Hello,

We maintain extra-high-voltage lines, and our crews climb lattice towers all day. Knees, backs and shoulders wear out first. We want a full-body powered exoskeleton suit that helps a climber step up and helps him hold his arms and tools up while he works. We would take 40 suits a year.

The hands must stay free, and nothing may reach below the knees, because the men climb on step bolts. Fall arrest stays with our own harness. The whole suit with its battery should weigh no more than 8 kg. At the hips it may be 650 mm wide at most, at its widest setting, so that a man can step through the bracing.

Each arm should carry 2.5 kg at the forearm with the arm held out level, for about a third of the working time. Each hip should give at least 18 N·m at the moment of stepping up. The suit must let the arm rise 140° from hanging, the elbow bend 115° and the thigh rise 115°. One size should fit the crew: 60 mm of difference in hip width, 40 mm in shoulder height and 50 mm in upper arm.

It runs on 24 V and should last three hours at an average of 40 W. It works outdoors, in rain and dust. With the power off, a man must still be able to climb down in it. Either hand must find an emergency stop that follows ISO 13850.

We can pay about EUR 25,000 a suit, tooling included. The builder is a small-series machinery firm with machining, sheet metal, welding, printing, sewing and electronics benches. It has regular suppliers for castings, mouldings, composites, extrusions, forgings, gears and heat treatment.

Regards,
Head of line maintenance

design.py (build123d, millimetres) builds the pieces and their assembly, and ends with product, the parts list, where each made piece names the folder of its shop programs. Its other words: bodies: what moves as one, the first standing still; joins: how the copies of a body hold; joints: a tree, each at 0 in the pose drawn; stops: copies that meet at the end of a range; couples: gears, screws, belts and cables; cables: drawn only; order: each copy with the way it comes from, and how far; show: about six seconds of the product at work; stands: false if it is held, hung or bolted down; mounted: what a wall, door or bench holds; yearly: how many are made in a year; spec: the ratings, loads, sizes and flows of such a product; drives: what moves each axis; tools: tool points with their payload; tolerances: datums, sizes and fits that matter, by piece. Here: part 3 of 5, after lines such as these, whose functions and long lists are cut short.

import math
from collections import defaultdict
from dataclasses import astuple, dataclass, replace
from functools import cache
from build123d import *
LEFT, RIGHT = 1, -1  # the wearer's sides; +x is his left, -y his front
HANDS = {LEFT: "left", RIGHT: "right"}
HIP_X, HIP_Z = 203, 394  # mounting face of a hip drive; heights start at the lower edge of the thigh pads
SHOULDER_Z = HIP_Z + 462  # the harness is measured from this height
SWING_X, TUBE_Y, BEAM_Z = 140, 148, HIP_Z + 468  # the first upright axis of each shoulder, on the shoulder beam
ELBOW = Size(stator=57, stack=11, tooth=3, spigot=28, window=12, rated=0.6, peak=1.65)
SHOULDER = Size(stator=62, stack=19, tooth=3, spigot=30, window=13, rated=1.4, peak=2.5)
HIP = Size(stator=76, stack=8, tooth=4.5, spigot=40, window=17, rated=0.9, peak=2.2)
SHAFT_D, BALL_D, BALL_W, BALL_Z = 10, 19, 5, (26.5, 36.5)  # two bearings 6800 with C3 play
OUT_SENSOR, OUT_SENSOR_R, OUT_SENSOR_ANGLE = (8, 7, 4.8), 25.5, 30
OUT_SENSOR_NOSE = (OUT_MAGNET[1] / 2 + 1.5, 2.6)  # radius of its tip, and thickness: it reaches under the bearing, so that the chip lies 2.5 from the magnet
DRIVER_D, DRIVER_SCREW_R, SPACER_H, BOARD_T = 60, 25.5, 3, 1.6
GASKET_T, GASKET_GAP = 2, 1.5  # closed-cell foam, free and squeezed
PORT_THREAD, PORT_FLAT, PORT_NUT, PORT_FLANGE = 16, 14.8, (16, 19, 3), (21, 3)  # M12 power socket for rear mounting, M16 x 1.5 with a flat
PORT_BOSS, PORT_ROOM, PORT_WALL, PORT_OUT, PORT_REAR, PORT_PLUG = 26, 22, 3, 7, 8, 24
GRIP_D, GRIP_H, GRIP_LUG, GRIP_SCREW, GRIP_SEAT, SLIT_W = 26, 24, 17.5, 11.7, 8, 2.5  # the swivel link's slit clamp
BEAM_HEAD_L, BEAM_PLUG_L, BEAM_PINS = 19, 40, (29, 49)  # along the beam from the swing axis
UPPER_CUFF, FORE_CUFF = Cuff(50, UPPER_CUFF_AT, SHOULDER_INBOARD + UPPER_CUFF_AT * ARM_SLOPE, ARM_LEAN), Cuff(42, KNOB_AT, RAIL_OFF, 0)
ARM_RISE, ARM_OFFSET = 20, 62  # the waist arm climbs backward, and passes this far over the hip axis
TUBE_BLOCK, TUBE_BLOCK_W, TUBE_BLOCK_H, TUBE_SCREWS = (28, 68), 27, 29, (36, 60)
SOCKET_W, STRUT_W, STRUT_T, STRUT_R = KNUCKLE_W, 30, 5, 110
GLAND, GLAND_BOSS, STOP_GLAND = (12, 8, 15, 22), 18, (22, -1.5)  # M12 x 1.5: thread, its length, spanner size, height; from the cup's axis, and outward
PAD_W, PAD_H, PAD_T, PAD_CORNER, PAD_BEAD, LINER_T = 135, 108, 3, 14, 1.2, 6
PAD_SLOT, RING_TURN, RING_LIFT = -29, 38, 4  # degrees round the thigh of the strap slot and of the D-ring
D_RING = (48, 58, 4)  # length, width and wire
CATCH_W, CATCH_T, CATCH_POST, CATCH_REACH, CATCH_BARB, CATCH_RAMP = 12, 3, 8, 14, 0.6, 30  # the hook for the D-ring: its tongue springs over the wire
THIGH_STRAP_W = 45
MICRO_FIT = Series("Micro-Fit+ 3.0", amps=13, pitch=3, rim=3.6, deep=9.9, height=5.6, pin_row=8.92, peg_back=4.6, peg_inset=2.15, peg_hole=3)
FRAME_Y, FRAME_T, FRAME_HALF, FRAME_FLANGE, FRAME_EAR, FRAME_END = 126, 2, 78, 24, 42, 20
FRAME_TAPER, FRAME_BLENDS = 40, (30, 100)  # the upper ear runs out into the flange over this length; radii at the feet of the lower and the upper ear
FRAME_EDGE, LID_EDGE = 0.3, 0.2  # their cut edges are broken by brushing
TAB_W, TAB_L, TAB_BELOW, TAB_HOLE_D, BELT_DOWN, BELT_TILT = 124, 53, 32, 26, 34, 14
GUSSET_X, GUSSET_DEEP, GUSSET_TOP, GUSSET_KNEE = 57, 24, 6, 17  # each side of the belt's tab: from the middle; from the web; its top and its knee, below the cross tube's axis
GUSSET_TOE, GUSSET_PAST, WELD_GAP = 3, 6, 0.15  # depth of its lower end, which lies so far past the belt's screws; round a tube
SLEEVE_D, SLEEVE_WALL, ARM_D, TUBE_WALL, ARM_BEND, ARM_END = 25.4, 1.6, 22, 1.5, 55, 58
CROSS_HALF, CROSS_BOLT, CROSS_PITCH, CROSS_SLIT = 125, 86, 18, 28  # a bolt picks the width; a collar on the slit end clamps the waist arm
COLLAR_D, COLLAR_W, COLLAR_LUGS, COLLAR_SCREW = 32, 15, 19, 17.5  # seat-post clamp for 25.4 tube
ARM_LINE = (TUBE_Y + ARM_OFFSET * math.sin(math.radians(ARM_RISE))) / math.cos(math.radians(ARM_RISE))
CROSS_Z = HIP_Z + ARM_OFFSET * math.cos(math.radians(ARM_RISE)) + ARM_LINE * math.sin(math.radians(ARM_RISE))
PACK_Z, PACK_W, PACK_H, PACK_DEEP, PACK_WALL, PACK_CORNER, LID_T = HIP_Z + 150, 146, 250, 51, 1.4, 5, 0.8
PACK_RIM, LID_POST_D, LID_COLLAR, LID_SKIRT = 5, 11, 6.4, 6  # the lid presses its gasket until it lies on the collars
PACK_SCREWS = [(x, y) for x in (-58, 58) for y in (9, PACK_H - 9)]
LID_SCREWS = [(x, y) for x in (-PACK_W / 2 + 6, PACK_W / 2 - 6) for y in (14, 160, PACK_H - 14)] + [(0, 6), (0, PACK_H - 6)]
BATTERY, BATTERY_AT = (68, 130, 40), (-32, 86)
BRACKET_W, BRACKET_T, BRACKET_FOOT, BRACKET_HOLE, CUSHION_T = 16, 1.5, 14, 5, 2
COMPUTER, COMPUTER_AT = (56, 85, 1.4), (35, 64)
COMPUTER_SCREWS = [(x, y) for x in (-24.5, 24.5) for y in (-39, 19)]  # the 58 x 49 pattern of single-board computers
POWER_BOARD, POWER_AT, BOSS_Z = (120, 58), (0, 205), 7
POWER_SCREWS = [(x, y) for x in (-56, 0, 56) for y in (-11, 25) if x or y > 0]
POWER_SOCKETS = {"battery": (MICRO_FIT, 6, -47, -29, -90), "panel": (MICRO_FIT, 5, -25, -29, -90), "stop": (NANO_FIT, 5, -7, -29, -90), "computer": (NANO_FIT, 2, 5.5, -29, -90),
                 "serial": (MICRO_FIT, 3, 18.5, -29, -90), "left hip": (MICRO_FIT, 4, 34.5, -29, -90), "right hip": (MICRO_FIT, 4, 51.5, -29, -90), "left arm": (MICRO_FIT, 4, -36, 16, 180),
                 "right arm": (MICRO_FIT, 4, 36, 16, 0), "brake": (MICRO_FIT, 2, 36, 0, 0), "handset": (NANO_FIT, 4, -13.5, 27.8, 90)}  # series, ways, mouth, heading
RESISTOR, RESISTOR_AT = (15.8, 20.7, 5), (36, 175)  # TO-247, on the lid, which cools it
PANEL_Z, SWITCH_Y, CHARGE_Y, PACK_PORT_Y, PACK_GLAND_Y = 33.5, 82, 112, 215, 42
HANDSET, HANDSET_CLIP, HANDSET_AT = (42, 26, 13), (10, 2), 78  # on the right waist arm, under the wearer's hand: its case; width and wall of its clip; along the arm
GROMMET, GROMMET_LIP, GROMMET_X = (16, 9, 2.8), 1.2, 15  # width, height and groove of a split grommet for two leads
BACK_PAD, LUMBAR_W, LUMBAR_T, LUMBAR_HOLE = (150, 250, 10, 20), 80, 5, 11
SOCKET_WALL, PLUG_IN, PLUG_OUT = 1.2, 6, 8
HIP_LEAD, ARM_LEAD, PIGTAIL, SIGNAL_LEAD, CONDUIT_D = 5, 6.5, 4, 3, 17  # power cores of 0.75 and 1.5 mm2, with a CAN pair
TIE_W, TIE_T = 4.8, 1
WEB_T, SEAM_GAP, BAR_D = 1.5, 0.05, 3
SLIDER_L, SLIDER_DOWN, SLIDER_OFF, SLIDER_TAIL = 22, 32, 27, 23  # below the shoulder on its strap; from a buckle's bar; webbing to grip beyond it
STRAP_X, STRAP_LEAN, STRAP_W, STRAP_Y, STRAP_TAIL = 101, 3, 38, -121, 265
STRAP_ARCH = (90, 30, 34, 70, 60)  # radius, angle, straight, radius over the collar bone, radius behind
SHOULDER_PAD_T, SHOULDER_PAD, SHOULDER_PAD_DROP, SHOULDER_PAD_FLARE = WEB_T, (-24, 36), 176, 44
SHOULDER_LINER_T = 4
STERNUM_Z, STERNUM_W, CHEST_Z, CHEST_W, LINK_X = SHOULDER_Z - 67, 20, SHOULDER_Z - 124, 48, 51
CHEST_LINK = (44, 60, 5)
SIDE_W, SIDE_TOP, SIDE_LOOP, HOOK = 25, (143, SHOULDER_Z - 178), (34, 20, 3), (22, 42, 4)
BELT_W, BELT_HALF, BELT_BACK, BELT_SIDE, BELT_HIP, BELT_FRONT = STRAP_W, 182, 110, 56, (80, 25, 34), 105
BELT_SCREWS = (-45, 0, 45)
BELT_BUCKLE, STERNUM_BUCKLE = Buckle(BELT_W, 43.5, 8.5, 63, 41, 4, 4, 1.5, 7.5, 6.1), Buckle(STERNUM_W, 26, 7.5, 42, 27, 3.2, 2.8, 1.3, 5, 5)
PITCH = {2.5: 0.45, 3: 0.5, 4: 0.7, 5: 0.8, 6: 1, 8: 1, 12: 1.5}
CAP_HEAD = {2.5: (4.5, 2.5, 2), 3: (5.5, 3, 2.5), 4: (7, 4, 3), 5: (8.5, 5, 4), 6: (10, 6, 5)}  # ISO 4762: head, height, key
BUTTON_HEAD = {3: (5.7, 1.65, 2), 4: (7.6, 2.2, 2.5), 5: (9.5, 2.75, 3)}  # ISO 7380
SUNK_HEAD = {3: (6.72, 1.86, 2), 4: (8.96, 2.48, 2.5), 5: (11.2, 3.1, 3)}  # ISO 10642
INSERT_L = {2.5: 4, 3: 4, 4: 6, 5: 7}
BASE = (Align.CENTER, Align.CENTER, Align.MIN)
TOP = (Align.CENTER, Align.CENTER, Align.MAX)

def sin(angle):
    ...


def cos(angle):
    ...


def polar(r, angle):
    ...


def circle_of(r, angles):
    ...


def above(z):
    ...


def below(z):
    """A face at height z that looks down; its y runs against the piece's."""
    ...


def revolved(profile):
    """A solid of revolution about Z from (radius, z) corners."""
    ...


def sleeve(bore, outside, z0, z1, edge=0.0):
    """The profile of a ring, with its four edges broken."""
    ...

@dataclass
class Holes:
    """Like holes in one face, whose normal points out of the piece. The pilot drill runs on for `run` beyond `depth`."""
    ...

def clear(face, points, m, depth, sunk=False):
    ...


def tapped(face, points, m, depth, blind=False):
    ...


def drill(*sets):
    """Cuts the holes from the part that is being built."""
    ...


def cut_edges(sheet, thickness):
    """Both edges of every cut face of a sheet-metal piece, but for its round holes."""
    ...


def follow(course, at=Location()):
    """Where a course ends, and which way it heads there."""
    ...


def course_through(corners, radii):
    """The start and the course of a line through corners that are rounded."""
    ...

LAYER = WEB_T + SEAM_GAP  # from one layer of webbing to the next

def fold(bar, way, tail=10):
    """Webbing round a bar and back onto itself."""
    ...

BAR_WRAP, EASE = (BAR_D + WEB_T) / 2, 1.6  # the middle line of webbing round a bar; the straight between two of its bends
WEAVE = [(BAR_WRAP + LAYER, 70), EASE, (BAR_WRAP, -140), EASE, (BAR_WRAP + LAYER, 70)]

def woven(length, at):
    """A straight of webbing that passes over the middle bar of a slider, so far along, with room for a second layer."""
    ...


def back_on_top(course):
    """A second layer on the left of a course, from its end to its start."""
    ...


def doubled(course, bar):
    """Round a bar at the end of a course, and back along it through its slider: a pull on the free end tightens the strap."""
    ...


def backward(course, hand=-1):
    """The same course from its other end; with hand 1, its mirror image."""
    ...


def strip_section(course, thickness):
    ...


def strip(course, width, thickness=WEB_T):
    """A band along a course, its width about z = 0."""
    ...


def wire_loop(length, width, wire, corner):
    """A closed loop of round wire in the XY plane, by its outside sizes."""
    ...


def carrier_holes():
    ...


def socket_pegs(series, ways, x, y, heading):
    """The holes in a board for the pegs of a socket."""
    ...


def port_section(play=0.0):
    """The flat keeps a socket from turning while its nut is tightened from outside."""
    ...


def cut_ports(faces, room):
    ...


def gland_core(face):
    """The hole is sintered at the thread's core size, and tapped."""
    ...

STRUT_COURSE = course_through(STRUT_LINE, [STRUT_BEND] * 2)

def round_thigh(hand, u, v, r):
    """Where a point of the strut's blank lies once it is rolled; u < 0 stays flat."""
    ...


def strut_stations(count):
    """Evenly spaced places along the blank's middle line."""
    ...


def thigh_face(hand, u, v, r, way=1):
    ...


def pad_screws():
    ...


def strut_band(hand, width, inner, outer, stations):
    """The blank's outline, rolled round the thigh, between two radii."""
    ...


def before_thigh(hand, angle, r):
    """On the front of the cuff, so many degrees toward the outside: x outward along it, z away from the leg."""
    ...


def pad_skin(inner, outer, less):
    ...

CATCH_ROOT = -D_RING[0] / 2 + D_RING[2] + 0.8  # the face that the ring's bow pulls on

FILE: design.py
def catch_section():
    """A post inside the ring, an anvil under its wire, and a tongue over it with a barb near its tip."""
    gap, barb, back = D_RING[2] / 2 + 0.3, CATCH_ROOT - CATCH_REACH, CATCH_ROOT + CATCH_POST
    drop = CATCH_BARB + 0.3
    ramp = drop / math.tan(math.radians(CATCH_RAMP))
    tip, foot = barb - ramp - 1, -RING_LIFT - 8
    with BuildSketch() as section:
        Polygon((tip, foot), (back, foot + 5), (back, gap + CATCH_T), (tip, gap + CATCH_T), (tip, gap), (barb - ramp, gap), (barb, gap - drop), (barb + ramp, gap),
                (CATCH_ROOT, gap), (CATCH_ROOT, -D_RING[2] / 2), (tip, -D_RING[2] / 2), align=None)
        fillet(section.vertices().group_by(Axis.Y)[-1], 2)
    return section.sketch

@cache
def make_thigh_pad(hand):
    """A curved shell with a bead round its rim, a slot for the strap and a snap hook for the strap's ring."""
    ring, end = before_thigh(hand, RING_TURN, STRUT_R + RING_LIFT), follow(STRUT_COURSE[1], STRUT_COURSE[0])
    with BuildPart() as pad:
        add(pad_skin(STRUT_R - PAD_T, STRUT_R + PAD_BEAD, 0))
        add(pad_skin(STRUT_R, STRUT_R + 3, 4), mode=Mode.SUBTRACT)
        with BuildPart(mode=Mode.SUBTRACT):  # the strut passes through the bead
            add(strut_band(hand, STRUT_W + 1, STRUT_R - 3, STRUT_R + 6, list(strut_stations(60))[36:]))
            Cylinder(STRUT_R, 4 * PAD_H, mode=Mode.SUBTRACT)
        for gap, width, rise in ((0.6, STRUT_W, STRUT_T), (26, 12, -0.5)):  # a rib runs the strut's end out
            here, ahead = ((end * Pos(along, 0)).position for along in (gap, gap + 1))
            face = thigh_face(hand, here.X, here.Y, STRUT_R)
            onward = round_thigh(hand, ahead.X, ahead.Y, STRUT_R) - face.origin
            with BuildSketch(Plane(face.origin, face.z_dir.cross(onward), onward)):
                with Locations((0, (rise - 2) / 2)):
                    Rectangle(width, rise + 2)
        loft()
        extrude(Plane(ring.origin, ring.x_dir, -ring.y_dir) * catch_section(), amount=CATCH_W / 2, both=True)
        with Locations(before_thigh(hand, PAD_SLOT, STRUT_R)):
            Box(7, THIGH_STRAP_W + 2, 20, mode=Mode.SUBTRACT)
        for u, v in pad_screws():
            seat = thigh_face(hand, u, v, STRUT_R - PAD_T + 0.3, -1)
            drill(Holes(seat.offset(1), [(0, 0)], 8.4, 1), clear(seat, [(0, 0)], 4, PAD_T))
    return pad.part


LINER_WRAP, LINER_H = 50, PAD_H - 10
LINER_COURSE = [(STRUT_R - PAD_T - LINER_T / 2, LINER_WRAP)]


@cache
def make_thigh_liner():
    return strip(LINER_COURSE, LINER_H, LINER_T)


def thigh_strap_line():
    """From its spare length, which hook and loop holds on its own back, through the pad's slot and round the back of the leg to the bar of the D-ring."""
    inside, outside, bar_r = STRUT_R - PAD_T - WEB_T / 2, STRUT_R + PAD_BEAD + WEB_T, (D_RING[2] + WEB_T) / 2
    edge, slot, bend = PAD_SLOT - 12, PAD_SLOT - 0.6, 70
    on_pad = [before_thigh(LEFT, angle, r).origin for angle, r in ((edge + 1, outside), (slot, outside), (slot, inside), (edge, inside))]
    bar = before_thigh(LEFT, RING_TURN, STRUT_R + RING_LIFT).from_local_coords(((D_RING[0] - D_RING[2]) / 2, 0))
    between, behind = Vector(-80, 48), Vector(78, 48)
    arrives = math.degrees(math.atan2(bar.Y - behind.Y, bar.X - behind.X) + math.asin(bar_r / (bar - behind).length))
    end = bar + Vector(*polar(bar_r, arrives + 90))
    way = (between - on_pad[-1]).normalized()
    out = Vector(-way.Y, way.X) * LAYER
    spare = [Vector(0, between.Y + LAYER), between + out + way * (LAYER - out.Y) / way.Y, on_pad[-1] + out + way * 25]
    start, course = course_through([(p.X, p.Y) for p in (*spare, *on_pad, between, behind, end)], [bend + LAYER, 10, 3, 2.5, 2.5, 3, bend, bend])
    return start, course + fold(D_RING[2], -1, 20)


@cache
def make_thigh_strap():
    return strip(thigh_strap_line()[1], THIGH_STRAP_W)


@cache
def make_d_ring():
    """Its straight bar is at +x."""
    length, width, wire = D_RING
    x, y, corner = (length - wire) / 2, (width - wire) / 2, 3
    with BuildPart() as ring:
        with BuildLine() as middle:
            FilletPolyline((y - x, y), (x, y), (x, -y), (y - x, -y), radius=corner)
            ThreePointArc((y - x, -y), (-x, 0), (y - x, y))
        path = middle.wire()
        with BuildSketch(Plane(path @ 0, z_dir=path % 0)):
            Circle(wire / 2)
        sweep(path=path)
    return ring.part


FRAME_LOW, FRAME_HIGH = CROSS_Z - FRAME_END, BEAM_Z + FRAME_END
FRAME_WINDOWS = [(PACK_Z - 18, 40), (PACK_Z + 66, 108), (PACK_Z + 184, 108), (PACK_Z + 289, 82)]  # middle and height
FRAME_WINDOW_W, FRAME_WINDOW_R = 110, 14
TAB_HOLES = [((left + right) / 2, 4) for left, right in zip(BELT_SCREWS, BELT_SCREWS[1:])]  # they lighten the belt's tab: across, and up from its screws
TAB_LINE = course_through([(FRAME_Y + FRAME_T / 2, FRAME_LOW), (FRAME_Y + FRAME_T / 2, CROSS_Z - TAB_BELOW),
                           (FRAME_Y + FRAME_T / 2 + TAB_L * sin(BELT_TILT), CROSS_Z - TAB_BELOW - TAB_L * cos(BELT_TILT))], [1.5 * FRAME_T])
BELT = Pos(0, FRAME_Y + FRAME_T / 2, CROSS_Z - TAB_BELOW) * Rot(BELT_TILT, 0, 0) * Pos(0, -(FRAME_T + WEB_T) / 2, -BELT_DOWN)  # the belt's middle, on the tab


def flange_outline():
    """Depth from the web's front, and height: an ear round each tube, blended into the flange."""
    low, high = CROSS_Z + FRAME_END, BEAM_Z - FRAME_END
    feet = [(FRAME_FLANGE, low + FRAME_EAR - FRAME_FLANGE), (FRAME_FLANGE, high - FRAME_TAPER)]
    with BuildSketch() as outline:
        Polygon((0, FRAME_LOW), (FRAME_EAR - 8, FRAME_LOW), (FRAME_EAR, FRAME_LOW + 8), (FRAME_EAR, low), *feet,
                (FRAME_EAR, high), (FRAME_EAR, FRAME_HIGH - 8), (FRAME_EAR - 8, FRAME_HIGH), (0, FRAME_HIGH), align=None)
        for foot, radius in zip(feet, FRAME_BLENDS):
            fillet(outline.vertices().sort_by_distance(foot)[0], radius)
    return outline.sketch


@cache
def make_back_frame():
    start, course = course_through([(-FRAME_HALF + FRAME_T / 2, FRAME_Y + FRAME_EAR), (-FRAME_HALF + FRAME_T / 2, FRAME_Y + FRAME_T / 2),
                                    (FRAME_HALF - FRAME_T / 2, FRAME_Y + FRAME_T / 2), (FRAME_HALF - FRAME_T / 2, FRAME_Y + FRAME_EAR)], [1.5 * FRAME_T] * 2)
    tab = Plane(BELT * Pos(0, WEB_T / 2) * Rot(90, 0, 0))
    with BuildPart() as frame:
        extrude(above(FRAME_LOW) * start * strip_section(course, FRAME_T), amount=FRAME_HIGH - FRAME_LOW, dir=(0, 0, 1))
        with BuildSketch(Plane.YZ):
            add(Pos(FRAME_Y, 0) * flange_outline())
            with Locations((TUBE_Y, CROSS_Z), (TUBE_Y, BEAM_Z)):
                Circle(SLEEVE_D / 2 + WELD_GAP, mode=Mode.SUBTRACT)
        extrude(amount=FRAME_HALF, both=True, mode=Mode.INTERSECT)
        extrude(Plane.YZ * TAB_LINE[0] * strip_section(TAB_LINE[1], FRAME_T), amount=TAB_W / 2, both=True)
        with BuildSketch(Plane.XZ.offset(-FRAME_Y)):
            for z, height in FRAME_WINDOWS:
                with Locations((0, z)):
                    RectangleRounded(FRAME_WINDOW_W, height, FRAME_WINDOW_R)
        extrude(amount=-FRAME_T, mode=Mode.SUBTRACT)
        drill(clear(Plane.XZ.offset(-FRAME_Y), [(x, PACK_Z + y) for x, y in PACK_SCREWS], 4, FRAME_T),
              clear(tab, [(x, 0) for x in BELT_SCREWS], 4, FRAME_T), Holes(tab, TAB_HOLES, TAB_HOLE_D, FRAME_T))
        rims = frame.edges().filter_by(GeomType.CIRCLE).filter_by(lambda edge: math.isclose(edge.radius, TAB_HOLE_D / 2))
        chamfer([*cut_edges(frame, FRAME_T), *rims], FRAME_EDGE)
    return frame.part


def gusset_outline():
    """Seen from the side: it follows the backs of web and tab, and is saddled under the cross tube."""
    back, top = FRAME_Y + FRAME_T, CROSS_Z - GUSSET_TOP
    kink = (back, CROSS_Z - TAB_BELOW + FRAME_T / 2 * math.tan(math.radians(BELT_TILT / 2)))
    toe = [(BELT * Pos(0, WEB_T / 2 + FRAME_T + depth, -GUSSET_PAST)).position for depth in (0, GUSSET_TOE)]
    with BuildSketch() as outline:
        Polygon((back, top), kink, *[(at.Y, at.Z) for at in toe], (back + GUSSET_DEEP, CROSS_Z - GUSSET_KNEE), (back + GUSSET_DEEP, top), align=None)
        fillet(outline.vertices().sort_by_distance(kink)[0], 2 * FRAME_T)
        with Locations((TUBE_Y, CROSS_Z)):
            Circle(SLEEVE_D / 2 + WELD_GAP, mode=Mode.SUBTRACT)
    return outline.sketch


@cache
def make_tab_gusset():
    """Carries the belt's pull from the tab into the cross tube."""
    with BuildPart() as gusset:
        extrude(gusset_outline(), amount=FRAME_T)
    return gusset.part


def tube_along_x(half, holes):
    with BuildPart() as tube:
        add(revolved(sleeve(SLEEVE_D - 2 * SLEEVE_WALL, SLEEVE_D, -half, half)), rotation=(0, 90, 0))
        drill(*holes)
    return tube.part


def tube_ends(half, depth):
    """The bore at both ends of a frame tube, which is reamed after welding."""
    return [Holes(Plane((hand * half, 0, 0), z_dir=(hand, 0, 0)), [(0, 0)], SLEEVE_D - 2 * SLEEVE_WALL, depth, "ream") for hand in HANDS]


BEAM_HALF = SWING_X - BEAM_HEAD_L


def beam_holes():
    return [Holes(Plane.XZ.offset(SLEEVE_D / 2), [(hand * (SWING_X - x), 0) for hand in HANDS for x in BEAM_PINS], 4, SLEEVE_D)]


def cross_tube_holes():
    return [Holes(Plane(Rot(ARM_RISE, 0, 0)).offset(SLEEVE_D / 2), [(hand * CROSS_BOLT, 0) for hand in HANDS], 4.1, SLEEVE_D)]


def cross_tube_slits():
    with BuildSketch() as slits:
        with GridLocations(2 * CROSS_HALF, 1, 2, 1):
            SlotOverall(2 * CROSS_SLIT, SLIT_W)
    return slits.sketch


@cache
def make_shoulder_beam():
    return tube_along_x(BEAM_HALF, beam_holes())


@cache
def make_cross_tube():
    """Each end is slit underneath, so that its collar draws it tight on the waist arm."""
    with BuildPart() as tube:
        add(tube_along_x(CROSS_HALF, cross_tube_holes()))
        extrude(cross_tube_slits(), amount=SLEEVE_D, dir=(0, 0, -1), mode=Mode.SUBTRACT)
    return tube.part


def collar_holes():
    lug = lambda y: Plane((COLLAR_SCREW, y, 0), (1, 0, 0), (0, 1, 0))
    return [clear(lug(COLLAR_LUGS / 2), [(0, 0)], 6, COLLAR_LUGS / 2), tapped(lug(-SLIT_W / 2), [(0, 0)], 6, (COLLAR_LUGS - SLIT_W) / 2), Holes(lug(COLLAR_LUGS), [(0, 0)], 10.4, COLLAR_LUGS / 2)]


@cache
def make_tube_collar():
    with BuildPart() as collar:
        Cylinder(COLLAR_D / 2, COLLAR_W)
        with Locations((COLLAR_SCREW, 0)):
            Cylinder(6, COLLAR_LUGS, rotation=(90, 0, 0))
        Cylinder(SLEEVE_D / 2, COLLAR_W, mode=Mode.SUBTRACT)
        Box(COLLAR_D, SLIT_W, COLLAR_W, align=(Align.MIN, Align.CENTER, Align.CENTER), mode=Mode.SUBTRACT)
        drill(*collar_holes())
    return collar.part


ARM_X = HIP_X + TUBE_BLOCK_W / 2
WAIST_COURSE = [ARM_LINE - TUBE_BLOCK[0] - ARM_BEND, (ARM_BEND, 90), ARM_X - ARM_BEND - ARM_END]


def waist_arm_holes():
    """Two screws at the hip; a row at the back sets the width."""
    return [Holes(Plane.XZ.offset(ARM_D / 2), [(along - TUBE_BLOCK[0], 0) for along in TUBE_SCREWS], 5.1, ARM_D),
            Holes(above(ARM_D / 2), [(ARM_LINE - TUBE_BLOCK[0], ARM_X - CROSS_BOLT + k * CROSS_PITCH) for k in (-1, 0, 1)], 4.1, ARM_D)]


@cache
def make_waist_arm():
    corner = ARM_LINE - TUBE_BLOCK[0]
    with BuildPart() as arm:
        with BuildLine():
            FilletPolyline((0, 0), (corner, 0), (corner, ARM_X - ARM_END), radius=ARM_BEND)
        with BuildSketch(Plane.YZ):
            Circle(ARM_D / 2)
            Circle(ARM_D / 2 - TUBE_WALL, mode=Mode.SUBTRACT)
        sweep()
        drill(*waist_arm_holes())
    return arm.part


# The pack is drawn from behind: x to the wearer's right, y up, z away from the frame.
PACK = Location(Plane((0, FRAME_Y + FRAME_T, PACK_Z), (-1, 0, 0), (0, 1, 0)))
BRACKET_HALF = BATTERY[1] / 2 + 0.5 + BRACKET_T / 2
BRACKET_SCREWS = [(BATTERY_AT[0], BATTERY_AT[1] + way * (BRACKET_HALF + BRACKET_FOOT - BRACKET_HOLE)) for way in (-1, 1)]
BOARD_SCREWS = [(x + at[0], y + at[1]) for at, points in ((COMPUTER_AT, COMPUTER_SCREWS), (POWER_AT, POWER_SCREWS)) for x, y in points]
PACK_GROMMETS = {hand: Pos(-hand * GROMMET_X, GROMMET[2] / 2, PACK_DEEP) * Rot(180, 0, 90 - hand * 90) for hand in HANDS}
LID_Z = PACK_DEEP + GASKET_GAP
RESISTOR_SCREW = (RESISTOR_AT[0], RESISTOR_AT[1] - 5)


def pack_side(way, y, out=0.0):
    return Plane((way * (PACK_W / 2 + out), y, PANEL_Z), (0, 1, 0), (way, 0, 0))


PACK_PORT_FACES = {hand: pack_side(-hand, PACK_PORT_Y, PORT_WALL - PACK_WALL) for hand in HANDS}
PACK_GLAND_FACE = pack_side(1, PACK_GLAND_Y)


def pack_outline(less=0.0):
    with BuildSketch() as outline:
        with Locations((0, PACK_H / 2)):
            RectangleRounded(PACK_W - 2 * less, PACK_H - 2 * less, max(PACK_CORNER - less, 1))
    return outline.sketch


def pack_rim(collar=0.0):
    """The face that the lid's gasket lies on."""
    with BuildSketch() as rim:
        add(pack_outline())
        add(pack_outline(PACK_RIM), mode=Mode.SUBTRACT)
        with Locations(*LID_SCREWS):
            Circle(LID_POST_D / 2)
            if collar:
                Circle(collar / 2, mode=Mode.SUBTRACT)
    return rim.sketch


@cache
def make_pack_housing():
    with BuildPart() as housing:
        extrude(pack_outline(), amount=PACK_DEEP)
        extrude(above(PACK_WALL) * pack_outline(PACK_WALL), amount=PACK_DEEP, mode=Mode.SUBTRACT)
        for points, d, height in ((PACK_SCREWS, 11, 10), (BOARD_SCREWS, 7, BOSS_Z), (BRACKET_SCREWS, 8, BOSS_Z)):
            with Locations(*points):
                Cylinder(d / 2, height, align=BASE)
        with Locations(*[(BATTERY_AT[0] + way * (BATTERY[0] / 2 + 1.3), BATTERY_AT[1]) for way in (-1, 1)]):  # ribs beside the battery
            Box(2, BATTERY[1] / 2, 12, align=BASE)
        extrude(above(PACK_DEEP) * pack_rim(), amount=PACK_WALL, dir=(0, 0, -1))
        with Locations(*[(x, y, PACK_DEEP) for x, y in LID_SCREWS]):
            Cylinder(LID_POST_D / 2, 8, align=TOP)
            Cylinder(LID_COLLAR / 2, GASKET_GAP, align=BASE)
        with Locations(*PACK_PORT_FACES.values()):
            Cylinder(PORT_BOSS / 2, PORT_WALL, align=TOP)
        with Locations(PACK_GLAND_FACE):
            Cylinder(GLAND_BOSS / 2, GLAND[1], align=TOP)
        width, height, groove = GROMMET
        with Locations(*PACK_GROMMETS.values()):  # notches, open to the lid, for the leads to the hips
            Box(width + 4, groove, height + 2, align=BASE)
            Box(width, groove, height, align=BASE, mode=Mode.SUBTRACT)
        with Locations(*[(at.position.X, groove + PACK_RIM / 2, PACK_DEEP) for at in PACK_GROMMETS.values()]):
            Box(width + 2 * GROMMET_LIP, PACK_RIM, PACK_WALL, align=TOP, mode=Mode.SUBTRACT)
        cut_ports(PACK_PORT_FACES.values(), PORT_WALL)
        drill(Holes(below(0), [(x, -y) for x, y in PACK_SCREWS], 5, 8), Holes(above(LID_Z), LID_SCREWS, 4, 7), Holes(above(BOSS_Z), BOARD_SCREWS, 3.5, 5.5),
              Holes(above(BOSS_Z), BRACKET_SCREWS, 4, 5.5), Holes(pack_side(1, CHARGE_Y), [(0, 0)], 8.4, PACK_WALL), gland_core(PACK_GLAND_FACE))
        with Locations(pack_side(1, SWITCH_Y)):
            Box(19.4, 13.1, PACK_WALL, align=TOP, mode=Mode.SUBTRACT)
    return housing.part


LID_HALF = PACK_W / 2 + 0.3 + LID_T / 2
LID_LINE = course_through([(-LID_HALF, LID_T - LID_SKIRT), (-LID_HALF, LID_T / 2), (LID_HALF, LID_T / 2), (LID_HALF, LID_T - LID_SKIRT)], [1.5 * LID_T] * 2)


@cache
def make_pack_lid():
    """Its two skirts stiffen it between the screws. It has no vents: its face sheds the pack's heat."""
    start, course = LID_LINE
    with BuildPart() as lid:
        extrude(Plane.XZ * start * strip_section(course, LID_T), amount=PACK_H, dir=(0, 1, 0))
        drill(clear(above(LID_T), [*LID_SCREWS, RESISTOR_SCREW], 3, LID_T))
        chamfer(cut_edges(lid, LID_T), LID_EDGE)
    return lid.part


@cache
def make_lid_gasket():
    with BuildPart() as gasket:
        extrude(pack_rim(LID_COLLAR + 0.2), amount=GASKET_T)
    return gasket.part


@cache
def make_brake_resistor():
    """It lies on z = 0, its leads toward +y."""
    width, length, height = RESISTOR
    with BuildPart() as resistor:
        Box(width, length, height, align=TOP)
        with Locations((-5, length / 2, -height / 2), (5, length / 2, -height / 2)):
            Box(1.5, 4, 0.6, align=(Align.CENTER, Align.MIN, Align.CENTER))
        drill(Holes(Plane.XY, [(0, RESISTOR_SCREW[1] - RESISTOR_AT[1])], 3.6, height))
    return resistor.part


BRACKET_RISE = PACK_WALL + BATTERY[2] + CUSHION_T * 0.85 - BOSS_Z  # squeezes the cushion
BRACKET_LINE = course_through([(-BRACKET_HALF - BRACKET_FOOT, 0), (-BRACKET_HALF, 0), (-BRACKET_HALF, BRACKET_RISE), (BRACKET_HALF, BRACKET_RISE),
                               (BRACKET_HALF, 0), (BRACKET_HALF + BRACKET_FOOT, 0)], [1.5 * BRACKET_T] * 4)


@cache
def make_battery_bracket():
    span = BRACKET_SCREWS[1][1] - BRACKET_SCREWS[0][1]
    with BuildPart() as bracket:
        add(strip(BRACKET_LINE[1], BRACKET_W, BRACKET_T))
        drill(clear(Plane.XZ.offset(BRACKET_T / 2), [(BRACKET_HOLE, 0), (BRACKET_HOLE + span, 0)], 3, BRACKET_T))
    return bracket.part


@cache
def make_slab(length, width, thickness, corner):
    """Flat pads, the tag and the battery."""
    with BuildPart() as slab:
        with BuildSketch():
            RectangleRounded(length, width, corner)
        extrude(amount=thickness)
    return slab.part


@cache
def make_power_board():
    with BuildPart() as board:
        add(make_slab(*POWER_BOARD, BOARD_T, 2))
        drill(Holes(above(BOARD_T), POWER_SCREWS, 2.7, BOARD_T), *(socket_pegs(*socket) for socket in POWER_SOCKETS.values()))
    return board.part


USB_PORT = Pos(-1, COMPUTER[1] / 2 + 2, COMPUTER[2] + 11.5)


@cache
def make_computer():
    width, length, t = COMPUTER
    with BuildPart() as computer:
        add(make_slab(width, length, t, 3))
        for x, y, size in ((-19, 35.5, (14, 18, 16)), (-1, 35.5, (14, 18, 16)), (18, 34, (16, 21, 13.5)), (-24.5, -10, (5, 51, 8.5))):  # USB, network, header
            with Locations((x, y, t)):
                Box(*size, align=BASE)
        with Locations((-3, -13, t)):  # processor and its heat sink
            Box(20, 20, 4, align=BASE)
            with GridLocations(3.6, 1, 6, 1):
                Box(1.2, 20, 10, align=BASE)
        with Locations(USB_PORT):
            Box(12, 20, 4.5, mode=Mode.SUBTRACT)
        drill(Holes(above(t), COMPUTER_SCREWS, 2.7, t))
    return computer.part


@cache
def make_serial_adapter():
    with BuildPart() as adapter:
        Box(12, 20, 4.5)
        with Locations((0, 18, 0)):
            Box(16, 32, 8)
    return adapter.part


def connector_pieces(series, ways):
    return [f"{half} {ways}" for half in (("Socket", "Plug") if series is MICRO_FIT else ("Small socket", "Small plug"))]


@cache
def make_socket(series, ways):
    """Lies on the board, its mouth at x = 0."""
    with BuildPart() as socket:
        Box(series.deep, series.pitch * ways + series.rim, series.height, align=(Align.MAX, Align.CENTER, Align.MIN))
        with Locations((0, 0, series.height / 2)):
            Box(2 * PLUG_IN, series.pitch * ways, series.height - 2 * SOCKET_WALL, mode=Mode.SUBTRACT)
    return socket.part


@cache
def make_plug(series, ways):
    with BuildPart() as plug:
        with Locations((0, 0, series.height / 2)):
            Box(2 * PLUG_IN, series.pitch * ways, series.height - 2 * SOCKET_WALL)
            Box(PLUG_OUT, series.pitch * ways + 0.8, series.height - SOCKET_WALL, align=(Align.MIN, Align.CENTER, Align.CENTER))
        with Locations((2, 0, series.height - SOCKET_WALL / 2)):  # latch and key
            Box(4, 3, 1.8, align=(Align.MIN, Align.CENTER, Align.MIN))
    return plug.part


# The stop button's collar seats on the panel at z = 0; its body is M16 x 1.
STOP_D, STOP_COLLAR, STOP_COLLAR_H, STOP_HEAD, STOP_HEAD_H, STOP_RISE = 16, 20, 5, 30, 14, 27
STOP_PANEL, STOP_NUT_H, STOP_BODY_L, STOP_DEEP, STOP_BLOCK, STOP_TAB = 2, 4, 9.5, 28, (8.8, 17.8), (2.8, 0.5, 6)


@cache
def make_stop_button_body():
    with BuildPart() as body:
        Cylinder(STOP_COLLAR / 2, STOP_COLLAR_H, align=BASE)
        fillet(body.edges().group_by(Axis.Z)[-1], 1.2)
        Cylinder(STOP_D / 2, STOP_BODY_L, align=TOP)
        with Locations((0, 0, STOP_COLLAR_H)):
            Cylinder(0.41 * STOP_D + 0.15, 10, mode=Mode.SUBTRACT)
    return body.part


@cache
def make_stop_button_head():
    with BuildPart() as head:
        with Locations((0, 0, STOP_RISE)):
            Cylinder(STOP_HEAD / 2, STOP_HEAD_H, align=TOP)
        fillet(head.edges().group_by(Axis.Z)[-1], STOP_HEAD_H / 2)
        fillet(head.edges().group_by(Axis.Z)[0], 1.5)
        with Locations((0, 0, STOP_COLLAR_H - 0.8)):
            Cylinder(0.41 * STOP_D, STOP_RISE - STOP_COLLAR_H - 2, align=BASE)
        with BuildSketch(above(STOP_RISE)):  # arrows that show the way to release it
            for angle in (0, 120, 240):
                SlotArc(CenterArc((0, 0), 0.19 * STOP_HEAD, angle, 60), 0.035 * STOP_HEAD)
                with Locations(Pos(*polar(0.19 * STOP_HEAD, angle)) * Rot(0, 0, angle + 30)):
                    RegularPolygon(0.07 * STOP_HEAD, 3)
        extrude(amount=-0.7, mode=Mode.SUBTRACT)
    return head.part


@cache
def make_stop_button_nut():
    with BuildPart() as nut:
        with Locations((0, 0, -STOP_PANEL - STOP_NUT_H / 2)):
            Cylinder(STOP_COLLAR / 2, STOP_NUT_H)
            with PolarLocations(STOP_COLLAR / 2, 12):
                Cylinder(1, STOP_NUT_H, mode=Mode.SUBTRACT)
            Cylinder(STOP_D / 2, STOP_NUT_H, mode=Mode.SUBTRACT)
    return nut.part


@cache
def make_stop_button_contacts():
    width, length = STOP_BLOCK
    with BuildPart() as contacts:
        with Locations((0, 0, -STOP_BODY_L)):
            Box(STOP_COLLAR, STOP_COLLAR, 6, align=TOP)
        fillet(contacts.edges().filter_by(Axis.Z), 2)
        with Locations((0, 0, -STOP_DEEP)):
            with GridLocations(width, 0, 2, 1):
                Box(width - 0.3, length, STOP_DEEP - STOP_BODY_L - 6, align=BASE)
            with GridLocations(width, length - 1.6 * STOP_TAB[0], 2, 2):
                Box(*STOP_TAB, align=TOP)
    return contacts.part


@cache
def make_rocker_switch():
    with BuildPart() as switch:
        Box(21, 15, 2, align=BASE)
        Box(19, 12.7, 11, align=TOP)
        with Locations((-3.5, 0, -11), (3.5, 0, -11)):
            Box(0.8, 4.8, 6, align=TOP)
        with BuildSketch(Plane.XZ):
            Polygon((-8, 2), (8, 2), (8, 5), (-8, 3), align=None)
        extrude(amount=5, both=True)
    return switch.part


@cache
def make_charge_socket():
    return revolved([(0, -13), (3.25, -13), (3.25, -8), (4, -8), (4, 0), (5, 0), (5, 2), (2.9, 2), (2.9, -7), (0, -7)])


@cache
def make_switch_boot():
    with BuildPart() as boot:
        Box(23, 17, 6.5, align=BASE)
        fillet(boot.edges().group_by(Axis.Z)[-1], 1.5)
        Box(20.8, 14.8, 5.5, align=BASE, mode=Mode.SUBTRACT)  # stretched over the bezel
    return boot.part


@cache
def make_charge_cap():
    return revolved([(0, -4), (2.6, -4), (3.35, -2.5), (2.85, -1.5), (2.85, 2), (6, 2), (6, 4), (0, 4)])


@cache
def make_port_socket():
    """Its flange, with an O-ring, lies inside the wall, whose outside is z = 0."""
    flange, thick = PORT_FLANGE
    with BuildPart() as socket:
        extrude(above(-PORT_WALL) * port_section(), amount=PORT_WALL + PORT_OUT)
        add(revolved([(0, -PORT_REAR), (6, -PORT_REAR), (6, -PORT_WALL - thick), (flange / 2, -PORT_WALL - thick), (flange / 2, -PORT_WALL), (0, -PORT_WALL)]))
        Cylinder(6, PORT_OUT, align=BASE, mode=Mode.SUBTRACT)
    return socket.part


@cache
def make_port_plug():
    """Its sleeve takes the end of the conduit."""
    sleeve_r = CONDUIT_D / 2 + 1.5
    with BuildPart() as plug:
        add(revolved([(0, 0), (6, 0), (6, PORT_OUT + 0.5), (8, PORT_OUT + 0.5), (8, PORT_PLUG - 10), (sleeve_r, PORT_PLUG - 9), (sleeve_r, PORT_PLUG - 1), (sleeve_r - 1, PORT_PLUG), (0, PORT_PLUG)]))
    return plug.part


@cache
def make_gland():
    """Its hexagon seats on z = 0, and its dome nut is drawn tight on a lead."""
    d, length, across, height = GLAND
    with BuildPart() as gland:
        add(make_nut(SIGNAL_LEAD, across, 3.5))
        add(revolved([(d / 2 - 2, -length), (d / 2, -length), (d / 2, 5.5), (across / 2 + 0.8, 5.5), (across / 2 + 0.8, height - 5), (d / 2, height),
                      (SIGNAL_LEAD / 2, height), (SIGNAL_LEAD / 2, 0), (d / 2 - 2, 0)]))
    return gland.part


HANDSET_Z = ARM_D / 2 + HANDSET_CLIP[1]
HANDSET_LEAD = (HANDSET[0] - HANDSET_CLIP[0] / 2, 0, HANDSET_Z + 4)


@cache
def make_handset():
    """Its clip goes round a 22 mm handlebar along x. On its face: start and reset key, two keys for the assistance, five lamps for the charge."""
    (length, width, height), (clip, wall) = HANDSET, HANDSET_CLIP
    middle = (length - clip) / 2
    with BuildPart() as handset:
        with BuildSketch(above(HANDSET_Z)):
            with Locations((middle, 0)):
                RectangleRounded(length, width, 5)
        extrude(amount=height)
        fillet(handset.edges().group_by(Axis.Z)[-1], 2)
        with Locations((middle, 3, HANDSET_Z + height)), GridLocations(12, 1, 3, 1):
            Cylinder(4.5, 1.2, align=BASE)
        with Locations((middle, -7, HANDSET_Z + height)), GridLocations(5, 1, 5, 1):
            Box(3, 2, 0.6, align=BASE)
        Cylinder(HANDSET_Z, clip, rotation=(0, 90, 0))
        Box(clip, width / 2, HANDSET_Z + wall, align=BASE)
        Cylinder(ARM_D / 2, clip, rotation=(0, 90, 0), mode=Mode.SUBTRACT)
    return handset.part


GROMMET_HOLES = {HIP_LEAD: (-3.5, 0, 4), SIGNAL_LEAD: (4, 0, 4)}


@cache
def make_grommet():
    """Slit from z = 0, where the gasket shuts it, so that leads go in with their plugs on. The slits are left out"""
    width, height, groove = GROMMET
    with BuildPart() as grommet:
        Box(width, groove, height, align=BASE)
        with GridLocations(1, groove + GROMMET_LIP, 1, 2):
            Box(width + 2 * GROMMET_LIP, GROMMET_LIP, height + GROMMET_LIP, align=BASE)
        for d, point in GROMMET_HOLES.items():
            with Locations(point):
                Cylinder(d / 2, 3 * groove, rotation=(90, 0, 0), mode=Mode.SUBTRACT)
    return grommet.part


TIE_BUNDLE = (12.4, 4.6)  # middle and radius of the two leads under the waist arm


@cache
def make_cable_tie():
    """Round the waist arm, whose axis is z, and the leads at +x."""
    away, small = TIE_BUNDLE
    turn = math.degrees(math.acos((ARM_D / 2 - small) / away))
    with BuildPart() as tie:
        with BuildSketch():
            with Locations((0, ARM_D / 2 + 2.5)):
                Rectangle(6, 4)
            for more, mode in ((TIE_T, Mode.ADD), (0, Mode.SUBTRACT)):
                big, little = circle_of(ARM_D / 2 + more, (turn, 180, -turn)), [(away + x, y) for x, y in circle_of(small + more, (-turn, 0, turn))]
                with BuildLine():
                    ThreePointArc(*big)
                    Line(big[2], little[0])
                    ThreePointArc(*little)
                    Line(little[2], big[0])
                make_face(mode=mode)
        extrude(amount=TIE_W / 2, both=True)
    return tie.part


# ================================================================ harness
BEAM_WRAP = SLEEVE_D / 2 + STRAP_W / 2 * math.tan(math.radians(STRAP_LEAN)) + WEB_T / 2 + 0.1


def arch(less):
    """Over the shoulder, from the chest to the back, so far inside the strap's line."""
    chest, angle, straight, top, back = STRAP_ARCH
    reach = TUBE_Y - BEAM_WRAP - STRAP_Y - chest * (1 - cos(angle)) - straight * sin(angle) - top * cos(angle) - back
    return [(chest - less, -angle), straight, (top - less, angle - 90), reach, (back - less, -90)]


ARCH_START = -7  # height of the arch's foot over the shoulder's height
ARCH_END = ARCH_START + follow(arch(0)).position.X + (SHOULDER_Z - BEAM_Z) / cos(STRAP_LEAN)  # from its other foot down to the beam


def shoulder_strap_course():
    """From the chest over the shoulder, round the beam, and back through both sliders to a free end that tightens it."""
    chest, straight, *top = arch(0)
    over = lambda below: [*woven(below + ARCH_START, below - SLIDER_DOWN), chest, *woven(straight, straight / 2), *top]
    round_beam = [ARCH_END, (BEAM_WRAP, 270), BEAM_WRAP - 4 - LAYER, (4, -90), ARCH_END - BEAM_WRAP - 4]
    return [*over(STRAP_TAIL), *round_beam, *back_on_top(over(SLIDER_DOWN + SLIDER_TAIL))]


@cache
def make_shoulder_strap():
    return strip(shoulder_strap_course(), STRAP_W)


PAD_INSIDE = (WEB_T + SHOULDER_PAD_T) / 2
SHOULDER_PAD_COURSE = [20, *arch(PAD_INSIDE), 10]


def shoulder_pad_front():
    """The flat lower end, which leans toward the armpit: (along, across)."""
    inner, outer = SHOULDER_PAD
    end = -SHOULDER_PAD_DROP - ARCH_START + 20
    return [(0, inner), (0, outer), (-6, outer + 26), (end + 20, outer + SHOULDER_PAD_FLARE), (end, outer + SHOULDER_PAD_FLARE - 8), (end, inner + SHOULDER_PAD_FLARE + 12), (end + 50, inner + 8)]


@cache
def make_shoulder_pad(hand):
    inner, outer = SHOULDER_PAD
    with BuildPart() as pad:
        with Locations((0, 0, hand * (inner + outer) / 2)):
            add(strip(SHOULDER_PAD_COURSE, outer - inner, SHOULDER_PAD_T))
        with BuildSketch(Plane.XZ):
            Polygon(*[(along, hand * across) for along, across in shoulder_pad_front()][::hand], align=None)
        extrude(amount=SHOULDER_PAD_T / 2, both=True)
    return pad.part


SHOULDER_LINER_INSIDE = PAD_INSIDE + (SHOULDER_PAD_T + SHOULDER_LINER_T) / 2
SHOULDER_LINER = ([20, *arch(SHOULDER_LINER_INSIDE), 10], SHOULDER_PAD[1] - SHOULDER_PAD[0] - 4, SHOULDER_LINER_T)


@cache
def make_shoulder_liner():
    return strip(*SHOULDER_LINER)


def strap_x(z):
    return STRAP_X + (z - SHOULDER_Z) * math.tan(math.radians(STRAP_LEAN))

def through_slider(length, bar, at=SLIDER_OFF, spare=SLIDER_TAIL):
    """A straight that ends at a bar, so far from its slider, and is doubled back."""
    return [*woven(length, length - at), *doubled(woven(at + spare, spare), bar)]


STERNUM_L = strap_x(STERNUM_Z) + STRAP_W / 2 - 3 - STERNUM_BUCKLE.reach
STERNUM_COURSE = through_slider(STERNUM_L, STERNUM_BUCKLE.eye, spare=SLIDER_TAIL + 8)


@cache
def make_sternum_strap():
    return strip(STERNUM_COURSE, STERNUM_W)


CHEST_TAB_W, CHEST_TAB_L, CHEST_TAPER, CHEST_OVER, CHEST_SPARE = 16, 4, 6, 66, 70


def chest_strap_length(hand):
    return strap_x(CHEST_Z) + CHEST_OVER - hand * LINK_X - (CHEST_LINK[0] - CHEST_LINK[2]) / 2


def chest_strap_course(hand):
    """Its tongue is pulled through the link, and hook and loop holds the spare length."""
    return [chest_strap_length(hand), *fold(CHEST_LINK[2], 1, CHEST_SPARE)]


def chest_strap_front(hand):
    """Wide on the chest, narrow where it passes through the link."""
    end = chest_strap_length(hand) - CHEST_TAB_L
    side = [(0, CHEST_W / 2), (end - CHEST_TAPER, CHEST_W / 2), (end, CHEST_TAB_W / 2)]
    return [(x, -y) for x, y in side] + side[::-1]


@cache
def make_chest_strap(hand):
    with BuildPart() as strap:
        add(strip(chest_strap_course(hand), CHEST_TAB_W))
        with BuildSketch(Plane.XZ):
            Polygon(*chest_strap_front(hand), align=None)
        extrude(amount=WEB_T / 2, both=True)
    return strap.part


@cache
def make_chest_link():
    length, width, wire = CHEST_LINK
    with BuildPart() as link:
        add(wire_loop(length, width, wire, (length - wire) / 2 - 0.5))
        Box(12, width - wire, 2)  # the gate's bridge
        with BuildSketch():
            Ellipse(11, 17)
        extrude(amount=2, both=True)
    return link.part


BELT_SPARE = 50  # degrees of the belt's front that its free end lies on


def belt_to_buckle():
    r, angle, straight = BELT_HIP
    front = BELT_HALF - r * (1 - cos(angle)) - straight * sin(angle) - BELT_FRONT * cos(angle) - BELT_BUCKLE.reach
    return [BELT_HALF - BELT_BACK, (BELT_BACK, -90), BELT_SIDE, (r, -angle), straight, (BELT_FRONT, angle - 90), *woven(front, front - SLIDER_OFF)]


def belt_half():
    laid = belt_to_buckle()
    return [*laid, *doubled([(BELT_FRONT, -BELT_SPARE), *laid[6:]], BELT_BUCKLE.eye)]


def belt_line():
    half = belt_half()
    return Rot(0, 0, 180) * follow([(leg[0], -leg[1]) if isinstance(leg, tuple) else leg for leg in half]) * Rot(0, 0, 180), [*backward(half[1:], 1), 2 * half[0], *half[1:]]


def belt_screw_stations():
    """How far along the belt its three screws lie."""
    middle = sum(leg[0] * math.radians(abs(leg[1])) if isinstance(leg, tuple) else leg for leg in belt_half())
    return [middle + x for x in BELT_SCREWS]


@cache
def make_waist_belt():
    start, course = belt_line()
    with BuildPart() as belt:
        add(strip(course, BELT_W))
        drill(clear(Plane(start.inverse() * Pos(0, -WEB_T / 2) * Rot(90, 0, 0)), [(x, 0) for x in BELT_SCREWS], 4, WEB_T))
    return belt.part


LUMBAR_INSIDE, LUMBAR_WRAP = (WEB_T + LUMBAR_T) / 2, 75
LUMBAR_COURSE = [(BELT_BACK - LUMBAR_INSIDE, -LUMBAR_WRAP), 2 * (BELT_HALF - BELT_BACK), (BELT_BACK - LUMBAR_INSIDE, -LUMBAR_WRAP)]


@cache
def make_lumbar_pad():
    """Punched over the belt's screws, so that a key reaches them."""
    with BuildPart() as pad:
        add(strip(LUMBAR_COURSE, LUMBAR_W, LUMBAR_T))
        back = follow([LUMBAR_COURSE[0], LUMBAR_COURSE[1] / 2]) * Pos(0, -LUMBAR_T / 2) * Rot(90, 0, 0)
        drill(Holes(Plane(back), [(x, 0) for x in BELT_SCREWS], LUMBAR_HOLE, LUMBAR_T))
    return pad.part


TAB_LENGTH, LOOP_SPAN = 40, SIDE_LOOP[1] - BAR_D
TAB_COURSE = [TAB_LENGTH, *fold(BAR_D, 1, 16)]
HOOK_EYE = (SIDE_LOOP[0], 16, BAR_D)
HOOK_SPAN = HOOK_EYE[1] - HOOK_EYE[2] / 2 + 6 + HOOK[1] - HOOK[2] / 2  # from the eye's bar to the hook's bow


def belt_loop_place(hand):
    """The lower bar of a loop over the belt: x up, y away from the body."""
    spot = follow([*belt_half()[:4], BELT_HIP[2] / 2]) * Pos(0, WEB_T + (BAR_D + WEB_T) / 2, BELT_W / 2 + 8)
    out, point = spot.y_axis.direction, spot.position
    return BELT * Location(Plane((hand * point.X, point.Y, point.Z), (0, 0, 1), Vector(0, 0, 1).cross(Vector(hand * out.X, out.Y, 0))))


def side_strap_ends(hand):
    """The upper bars of the loops under the shoulder pad and on the belt."""
    return Vector(hand * SIDE_TOP[0], STRAP_Y - (BAR_D + WEB_T) / 2, SIDE_TOP[1]), (belt_loop_place(hand) * Pos(LOOP_SPAN, 0)).position


def side_strap_length():
    top, bottom = side_strap_ends(LEFT)
    return (bottom - top).length + (BAR_D + HOOK[2]) / 2 + SEAM_GAP - LOOP_SPAN - HOOK_SPAN


SIDE_SEWN = backward(fold(BAR_D, 1, 16), 1)


def side_strap_course():
    """Sewn round the upper loop, and set at the hook's eye."""
    return [*SIDE_SEWN, *through_slider(side_strap_length(), BAR_D, spare=2 * SLIDER_TAIL)]


@cache
def make_side_strap():
    return strip(side_strap_course(), SIDE_W)


@cache
def make_loop_tab():
    return strip(TAB_COURSE, SIDE_W)


@cache
def make_strap_loop():
    return wire_loop(SIDE_LOOP[1], SIDE_LOOP[0], BAR_D, 2.5)


@cache
def make_hook_eye():
    """The swivel's eye; its bar is at the origin."""
    width, length, wire = HOOK_EYE
    with BuildPart() as eye:
        with Locations(((length - wire) / 2, 0)):
            add(wire_loop(length, width, wire, 2.5))
        with Locations((length - wire + 1, 0)):
            Cylinder(3.5, 7, rotation=(0, 90, 0))
    return eye.part


HOOK_SIDE, HOOK_BOW, HOOK_BACK, HOOK_GATE = (HOOK[0] - HOOK[2]) / 2, 6, HOOK[1] - HOOK[2], 1.6


@cache
def make_hook():
    """Its bow is at the origin, and its gate on the +y side."""
    with BuildPart() as hook:
        with BuildLine() as middle:
            FilletPolyline((-HOOK_BOW - 1, HOOK_SIDE), (0, HOOK_SIDE), (0, -HOOK_SIDE), (-HOOK_BACK, -HOOK_SIDE), (-HOOK_BACK, HOOK_SIDE), (HOOK_BOW + 1 - HOOK_BACK, HOOK_SIDE), radius=HOOK_BOW)
        path = middle.wire()
        with BuildSketch(Plane(path @ 0, z_dir=path % 0)):
            Circle(HOOK[2] / 2)
        sweep(path=path)
        with Locations((-HOOK_BACK - 2.5, 0)):
            Cylinder(2.5, 5, rotation=(0, 90, 0))
    return hook.part


@cache
def make_hook_gate():
    with BuildPart() as gate:
        with Locations((-HOOK_BACK / 2, HOOK_SIDE)):
            Cylinder(HOOK_GATE / 2, HOOK_BACK - 2 * HOOK_BOW - 2, rotation=(0, 90, 0))
    return gate.part


@cache
def make_buckle_socket(buckle):
    """Its back lies on z = 0 and its mouth at x = 0."""
    strap, w, h, _, length, slot, bar, wall, mouth, _ = astuple(buckle)
    deep = length - 1.6 * bar - slot
    with BuildPart() as socket:
        with BuildSketch():
            with Locations((-length / 2, 0)):
                RectangleRounded(length, w, 0.1 * w)
            with Locations(*[(-mouth - 0.45 * (deep - mouth), side * 0.62 * w) for side in (-1, 1)]):  # bays where fingers reach the prongs
                Ellipse(0.42 * (deep - mouth), 0.27 * w, mode=Mode.SUBTRACT)
        extrude(amount=h)
        with BuildSketch(Plane.XZ):
            Polygon((0, 0), (0, h), (-0.7 * deep, h), (-length, 0.72 * h), (-length, 0.28 * h), (-0.7 * deep, 0), align=None)
        extrude(amount=w, both=True, mode=Mode.INTERSECT)
        fillet(socket.faces().sort_by(Axis.Z)[-1].edges() + socket.faces().sort_by(Axis.Z)[0].edges(), 0.06 * h)
        for x, size in ((-deep / 2, (deep, 0.84 * w, h - 2 * wall)), (-mouth - 0.43 * (deep - mouth), (0.86 * (deep - mouth), w + 1, h - 2 * wall)), (bar + slot / 2 - length, (slot, strap + 1, h))):
            with Locations((x, 0, h / 2)):
                Box(*size, mode=Mode.SUBTRACT)
    return socket.part


@cache
def make_buckle_plug(buckle):
    strap, w, h, whole, length, slot, bar, wall, mouth, _ = astuple(buckle)
    tip, base, arm, thick = length - 1.6 * bar - slot - 1, whole - length, 0.42 * w - 0.2, 0.09 * w
    with BuildPart() as plug:
        with BuildSketch(above(wall + 0.2)):
            for side in (-1, 1):  # prongs, each with a shoulder behind the socket's mouth
                with BuildLine():
                    Polyline((1, side * (arm - thick)), (1, side * arm), (-mouth - 0.2, side * arm), (-mouth - 0.2, side * w / 2))
                    Spline((-mouth - 0.2, side * w / 2), (-(mouth + tip) / 2, side * 0.47 * w), (-tip, side * 0.24 * w))
                    Polyline((-tip, side * 0.24 * w), (-tip, side * 0.17 * w), (-(mouth + tip) / 2, side * (arm - thick)), (1, side * (arm - thick)))
                make_face()
            with Locations((1 - 0.42 * tip, 0)):
                Rectangle(0.84 * tip, 0.12 * w)
        extrude(amount=h - 2 * wall - 0.4)
        with BuildSketch(Plane.XZ):
            Polygon((0.1, 0), (0.1, h), (0.2 * base, h), (base, 0.7 * h), (base, 0.3 * h), (0.2 * base, 0), align=None)
        extrude(amount=w / 2, both=True)
        fillet(plug.edges().group_by(Axis.X)[-1].filter_by(Axis.Z), 0.1 * w)
        with Locations(*[(base - bar - slot / 2 - k * (bar + slot), 0) for k in (0, 1)]):
            Box(slot, strap + 1, 3 * h, mode=Mode.SUBTRACT)
    return plug.part


@cache
def make_strap_slider(width):
    """Lies on the webbing, which runs along x. Both layers pass under its ends and over its middle bar."""
    crest = follow([*WEAVE[:2], (BAR_WRAP, -70)]).position.Y
    with BuildPart() as slider:
        with BuildSketch(above(WEB_T / 2 + LAYER)):
            RectangleRounded(SLIDER_L, width + 8, 3)
            Rectangle(SLIDER_L - 8, width + 1, mode=Mode.SUBTRACT)
        extrude(amount=BAR_D)
        with Locations((0, 0, crest - BAR_WRAP)):
            Cylinder(BAR_D / 2 - 0.05, width + 2, rotation=(90, 0, 0))
    return slider.part


# ================================================================ standard parts
def key_socket(across, top, depth):
    with BuildPart() as socket:
        with BuildSketch(above(top)):
            RegularPolygon(across / 2, 6, major_radius=False)
        extrude(amount=-depth)
    return socket.part


@cache
def make_screw(kind, m, length):
    r, (head, height, key) = m / 2, {"Cap": CAP_HEAD, "Button": BUTTON_HEAD, "Sunk": SUNK_HEAD}[kind][m]
    crown = {"Cap": [(r, 0), (head / 2, 0), (head / 2, height - 0.1 * m), (head / 2 - 0.1 * m, height), (0, height)],
             "Button": [(r, 0), (head / 2, 0), (head / 2, height * 0.15), (head * 0.42, height * 0.55), (head * 0.26, height), (0, height)],
             "Sunk": [(r, -height), (head / 2, 0), (0, 0)]}[kind]
    with BuildPart() as screw:
        add(revolved([(0, -length), (r - 0.1 * m, -length), (r, 0.1 * m - length), *crown]))
        add(key_socket(key, crown[-1][1], height * 0.6), mode=Mode.SUBTRACT)
    return screw.part


@cache
def make_bush(pivot):
    """Its flange stands on z = 0; its mouth clears the root of a journal."""
    r, outside, lip = pivot.d / 2 + 0.02, pivot.bush / 2, pivot.lip
    end = lip - pivot.length
    return revolved([(r, end), (outside - 0.4, end), (outside, end + 0.7), (outside, 0), (pivot.flange / 2, 0), (pivot.flange / 2, lip), (r + lip, lip), (r, 0)])


@cache
def make_pin(d, length):
    return revolved([(0, 0), (d / 2 - 0.2, 0), (d / 2, 0.2), (d / 2, length - 0.2), (d / 2 - 0.2, length), (0, length)])


@cache
def make_output_sensor():
    with BuildPart() as sensor:
        Box(*OUT_SENSOR, align=TOP)
        with Locations((0, 0, -OUT_SENSOR[2])):
            Box(OUT_SENSOR_R - OUT_SENSOR_NOSE[0], OUT_SENSOR[1], OUT_SENSOR_NOSE[1], align=(Align.MAX, Align.CENTER, Align.MIN))
    return sensor.part


@cache
def make_nut(m, across, height):
    with BuildPart() as nut:
        with BuildSketch():
            RegularPolygon(across / 2, 6, major_radius=False)
            Circle(m / 2, mode=Mode.SUBTRACT)
        extrude(amount=height)
    return nut.part


@cache
def make_lock_nut():
    with BuildPart() as nut:
        add(make_nut(4, 7, 3.2))
        add(revolved([(2, 3.2), (3.3, 3.2), (2.8, 5), (2, 5)]))
    return nut.part


@cache
def make_insert(m):
    return revolved(sleeve(m, m + 1, -INSERT_L[m], 0))


@cache
def make_star_knob():
    with BuildPart() as knob:
        with BuildSketch(above(10)) as grip:
            Circle(16)
            with PolarLocations(18, 7):
                Circle(4.5, mode=Mode.SUBTRACT)
            fillet(grip.vertices(), 1.5)
        extrude(amount=10)
        add(revolved([(0, -16), (2.5, -16), (2.5, 0), (7, 0), (7, 5), (12, 10), (0, 10)]))
    return knob.part


# ================================================================ pieces
def threads_of(holes):
    return [{"male": False, "d": h.d, "pitch": PITCH[h.d], "from": tuple(at.position), "to": tuple((at * Pos(0, 0, -h.depth)).position)} for h in holes if h.kind == "tap" for at in h.places]


def made(folder, material, finish, holes=(), **more):
    """A piece that the shop makes, with the threads that it will get."""
    threads = threads_of(holes)
    return {"folder": folder, "material": material, "finish": finish, **({"threads": threads} if threads else {}), **more}


def thread(male, d, pitch, z0, z1):
    return {"male": male, "d": d, "pitch": pitch, "from": [0, 0, z0], "to": [0, 0, z1]}


def bought(name, material, finish, grams, threaded=None, **more):
    return {"bought": name, "material": material, "finish": finish, "grams": grams, **({"threads": [thread(*threaded)]} if threaded else {}), **more}


HARD_ALU, ALU, SHEET_ALU, NYLON, GEAR_STEEL = "aluminium 7075-T6", "aluminium 6061-T6", "aluminium 5052-H32", "PA12", "alloy steel 42CrMo4"
CASE_STEEL = "case-hardening steel 16MnCr5"
BLACK, PALE, GREY, DARK, POD, CLOTH = "black anodised", "aluminium", "#8d8d8a paint", "#4b4c48 paint", "#22252a plastic", "#1b1c1e fabric"
ANODISED_GREY = "#55564f anodised"
SIZES = {"Elbow": ELBOW, "Shoulder": SHOULDER, "Hip": HIP}
MOTOR_GRAMS = {"Elbow": (105, 44), "Shoulder": (200, 66), "Hip": (135, 50)}  # stator and magnet ring
SPACERS = sorted({size.rear_ball - BALL_Z[0] - BALL_W for size in SIZES.values()})
CUFFS = {"Upper": UPPER_CUFF, "Forearm": FORE_CUFF}
OUT_BEARING, NEEDLES = "crossed roller bearing 25 x 41 x 8, split inner ring, sealed on both sides, 3.83 kN", "drawn cup needle bearing HK0408, 4 x 8 x 8"
STOP_BUTTON, SNAP_HOOK = "emergency stop button 16 mm, 30 mm head, twist release, 2 NC, IP65", "swivel snap hook for 25 mm webbing, stainless"
PORT = "keyed connector M12, T-coded, 4 poles, 12 A, IP67"

pieces = {
    "Ring gear": made("ring_gear", GEAR_STEEL, "ground steel"),
    "Planet gear": made("planet_gear", CASE_STEEL, "ground steel"),
    "Sun gear": made("sun_gear", CASE_STEEL, "ground steel"),
    "Planet carrier": made("planet_carrier", HARD_ALU, PALE, carrier_holes()),
    "Carrier plate": made("carrier_plate", HARD_ALU, PALE),
    "Output ring": made("output_ring", HARD_ALU, PALE),
    "Driver board": made("driver_board", "FR4", "green"),
    "Output bearing outer ring": bought(OUT_BEARING, "bearing steel", "ground steel", 29),
    "Output bearing inner ring": bought(OUT_BEARING, "bearing steel", "ground steel", 21),
    "Needle bearing cup": bought(NEEDLES, "case-hardened sheet steel", "bright steel", 0.9),
    "Needle bearing needles": bought(NEEDLES, "bearing steel 100Cr6", "bright steel", 0.7),
    "Rotor bearing outer ring": {"bought": "BEARING 6800"},
    "Rotor bearing inner ring": {"bought": "BEARING 6800"},
    "Planet pin": bought("needle roller DIN 5402 4 x 13.8, 0 to -0.002", "bearing steel 100Cr6, 60 HRC", "ground steel", 1.4),
    "Spring pin": bought("slotted spring pin ISO 8752 2 x 4, sold over size", "spring steel", "blackened spring steel", 0.1),
    "Circlip": bought("shaft circlip DIN 471 10 x 1, groove 9.6 x 1.1", "spring steel", "blackened spring steel", 0.4, flexible=True),
    "Encoder magnet": bought("diametral magnet 6 x 2.5 for a 14 bit angle encoder", "neodymium", "nickel", 0.5),
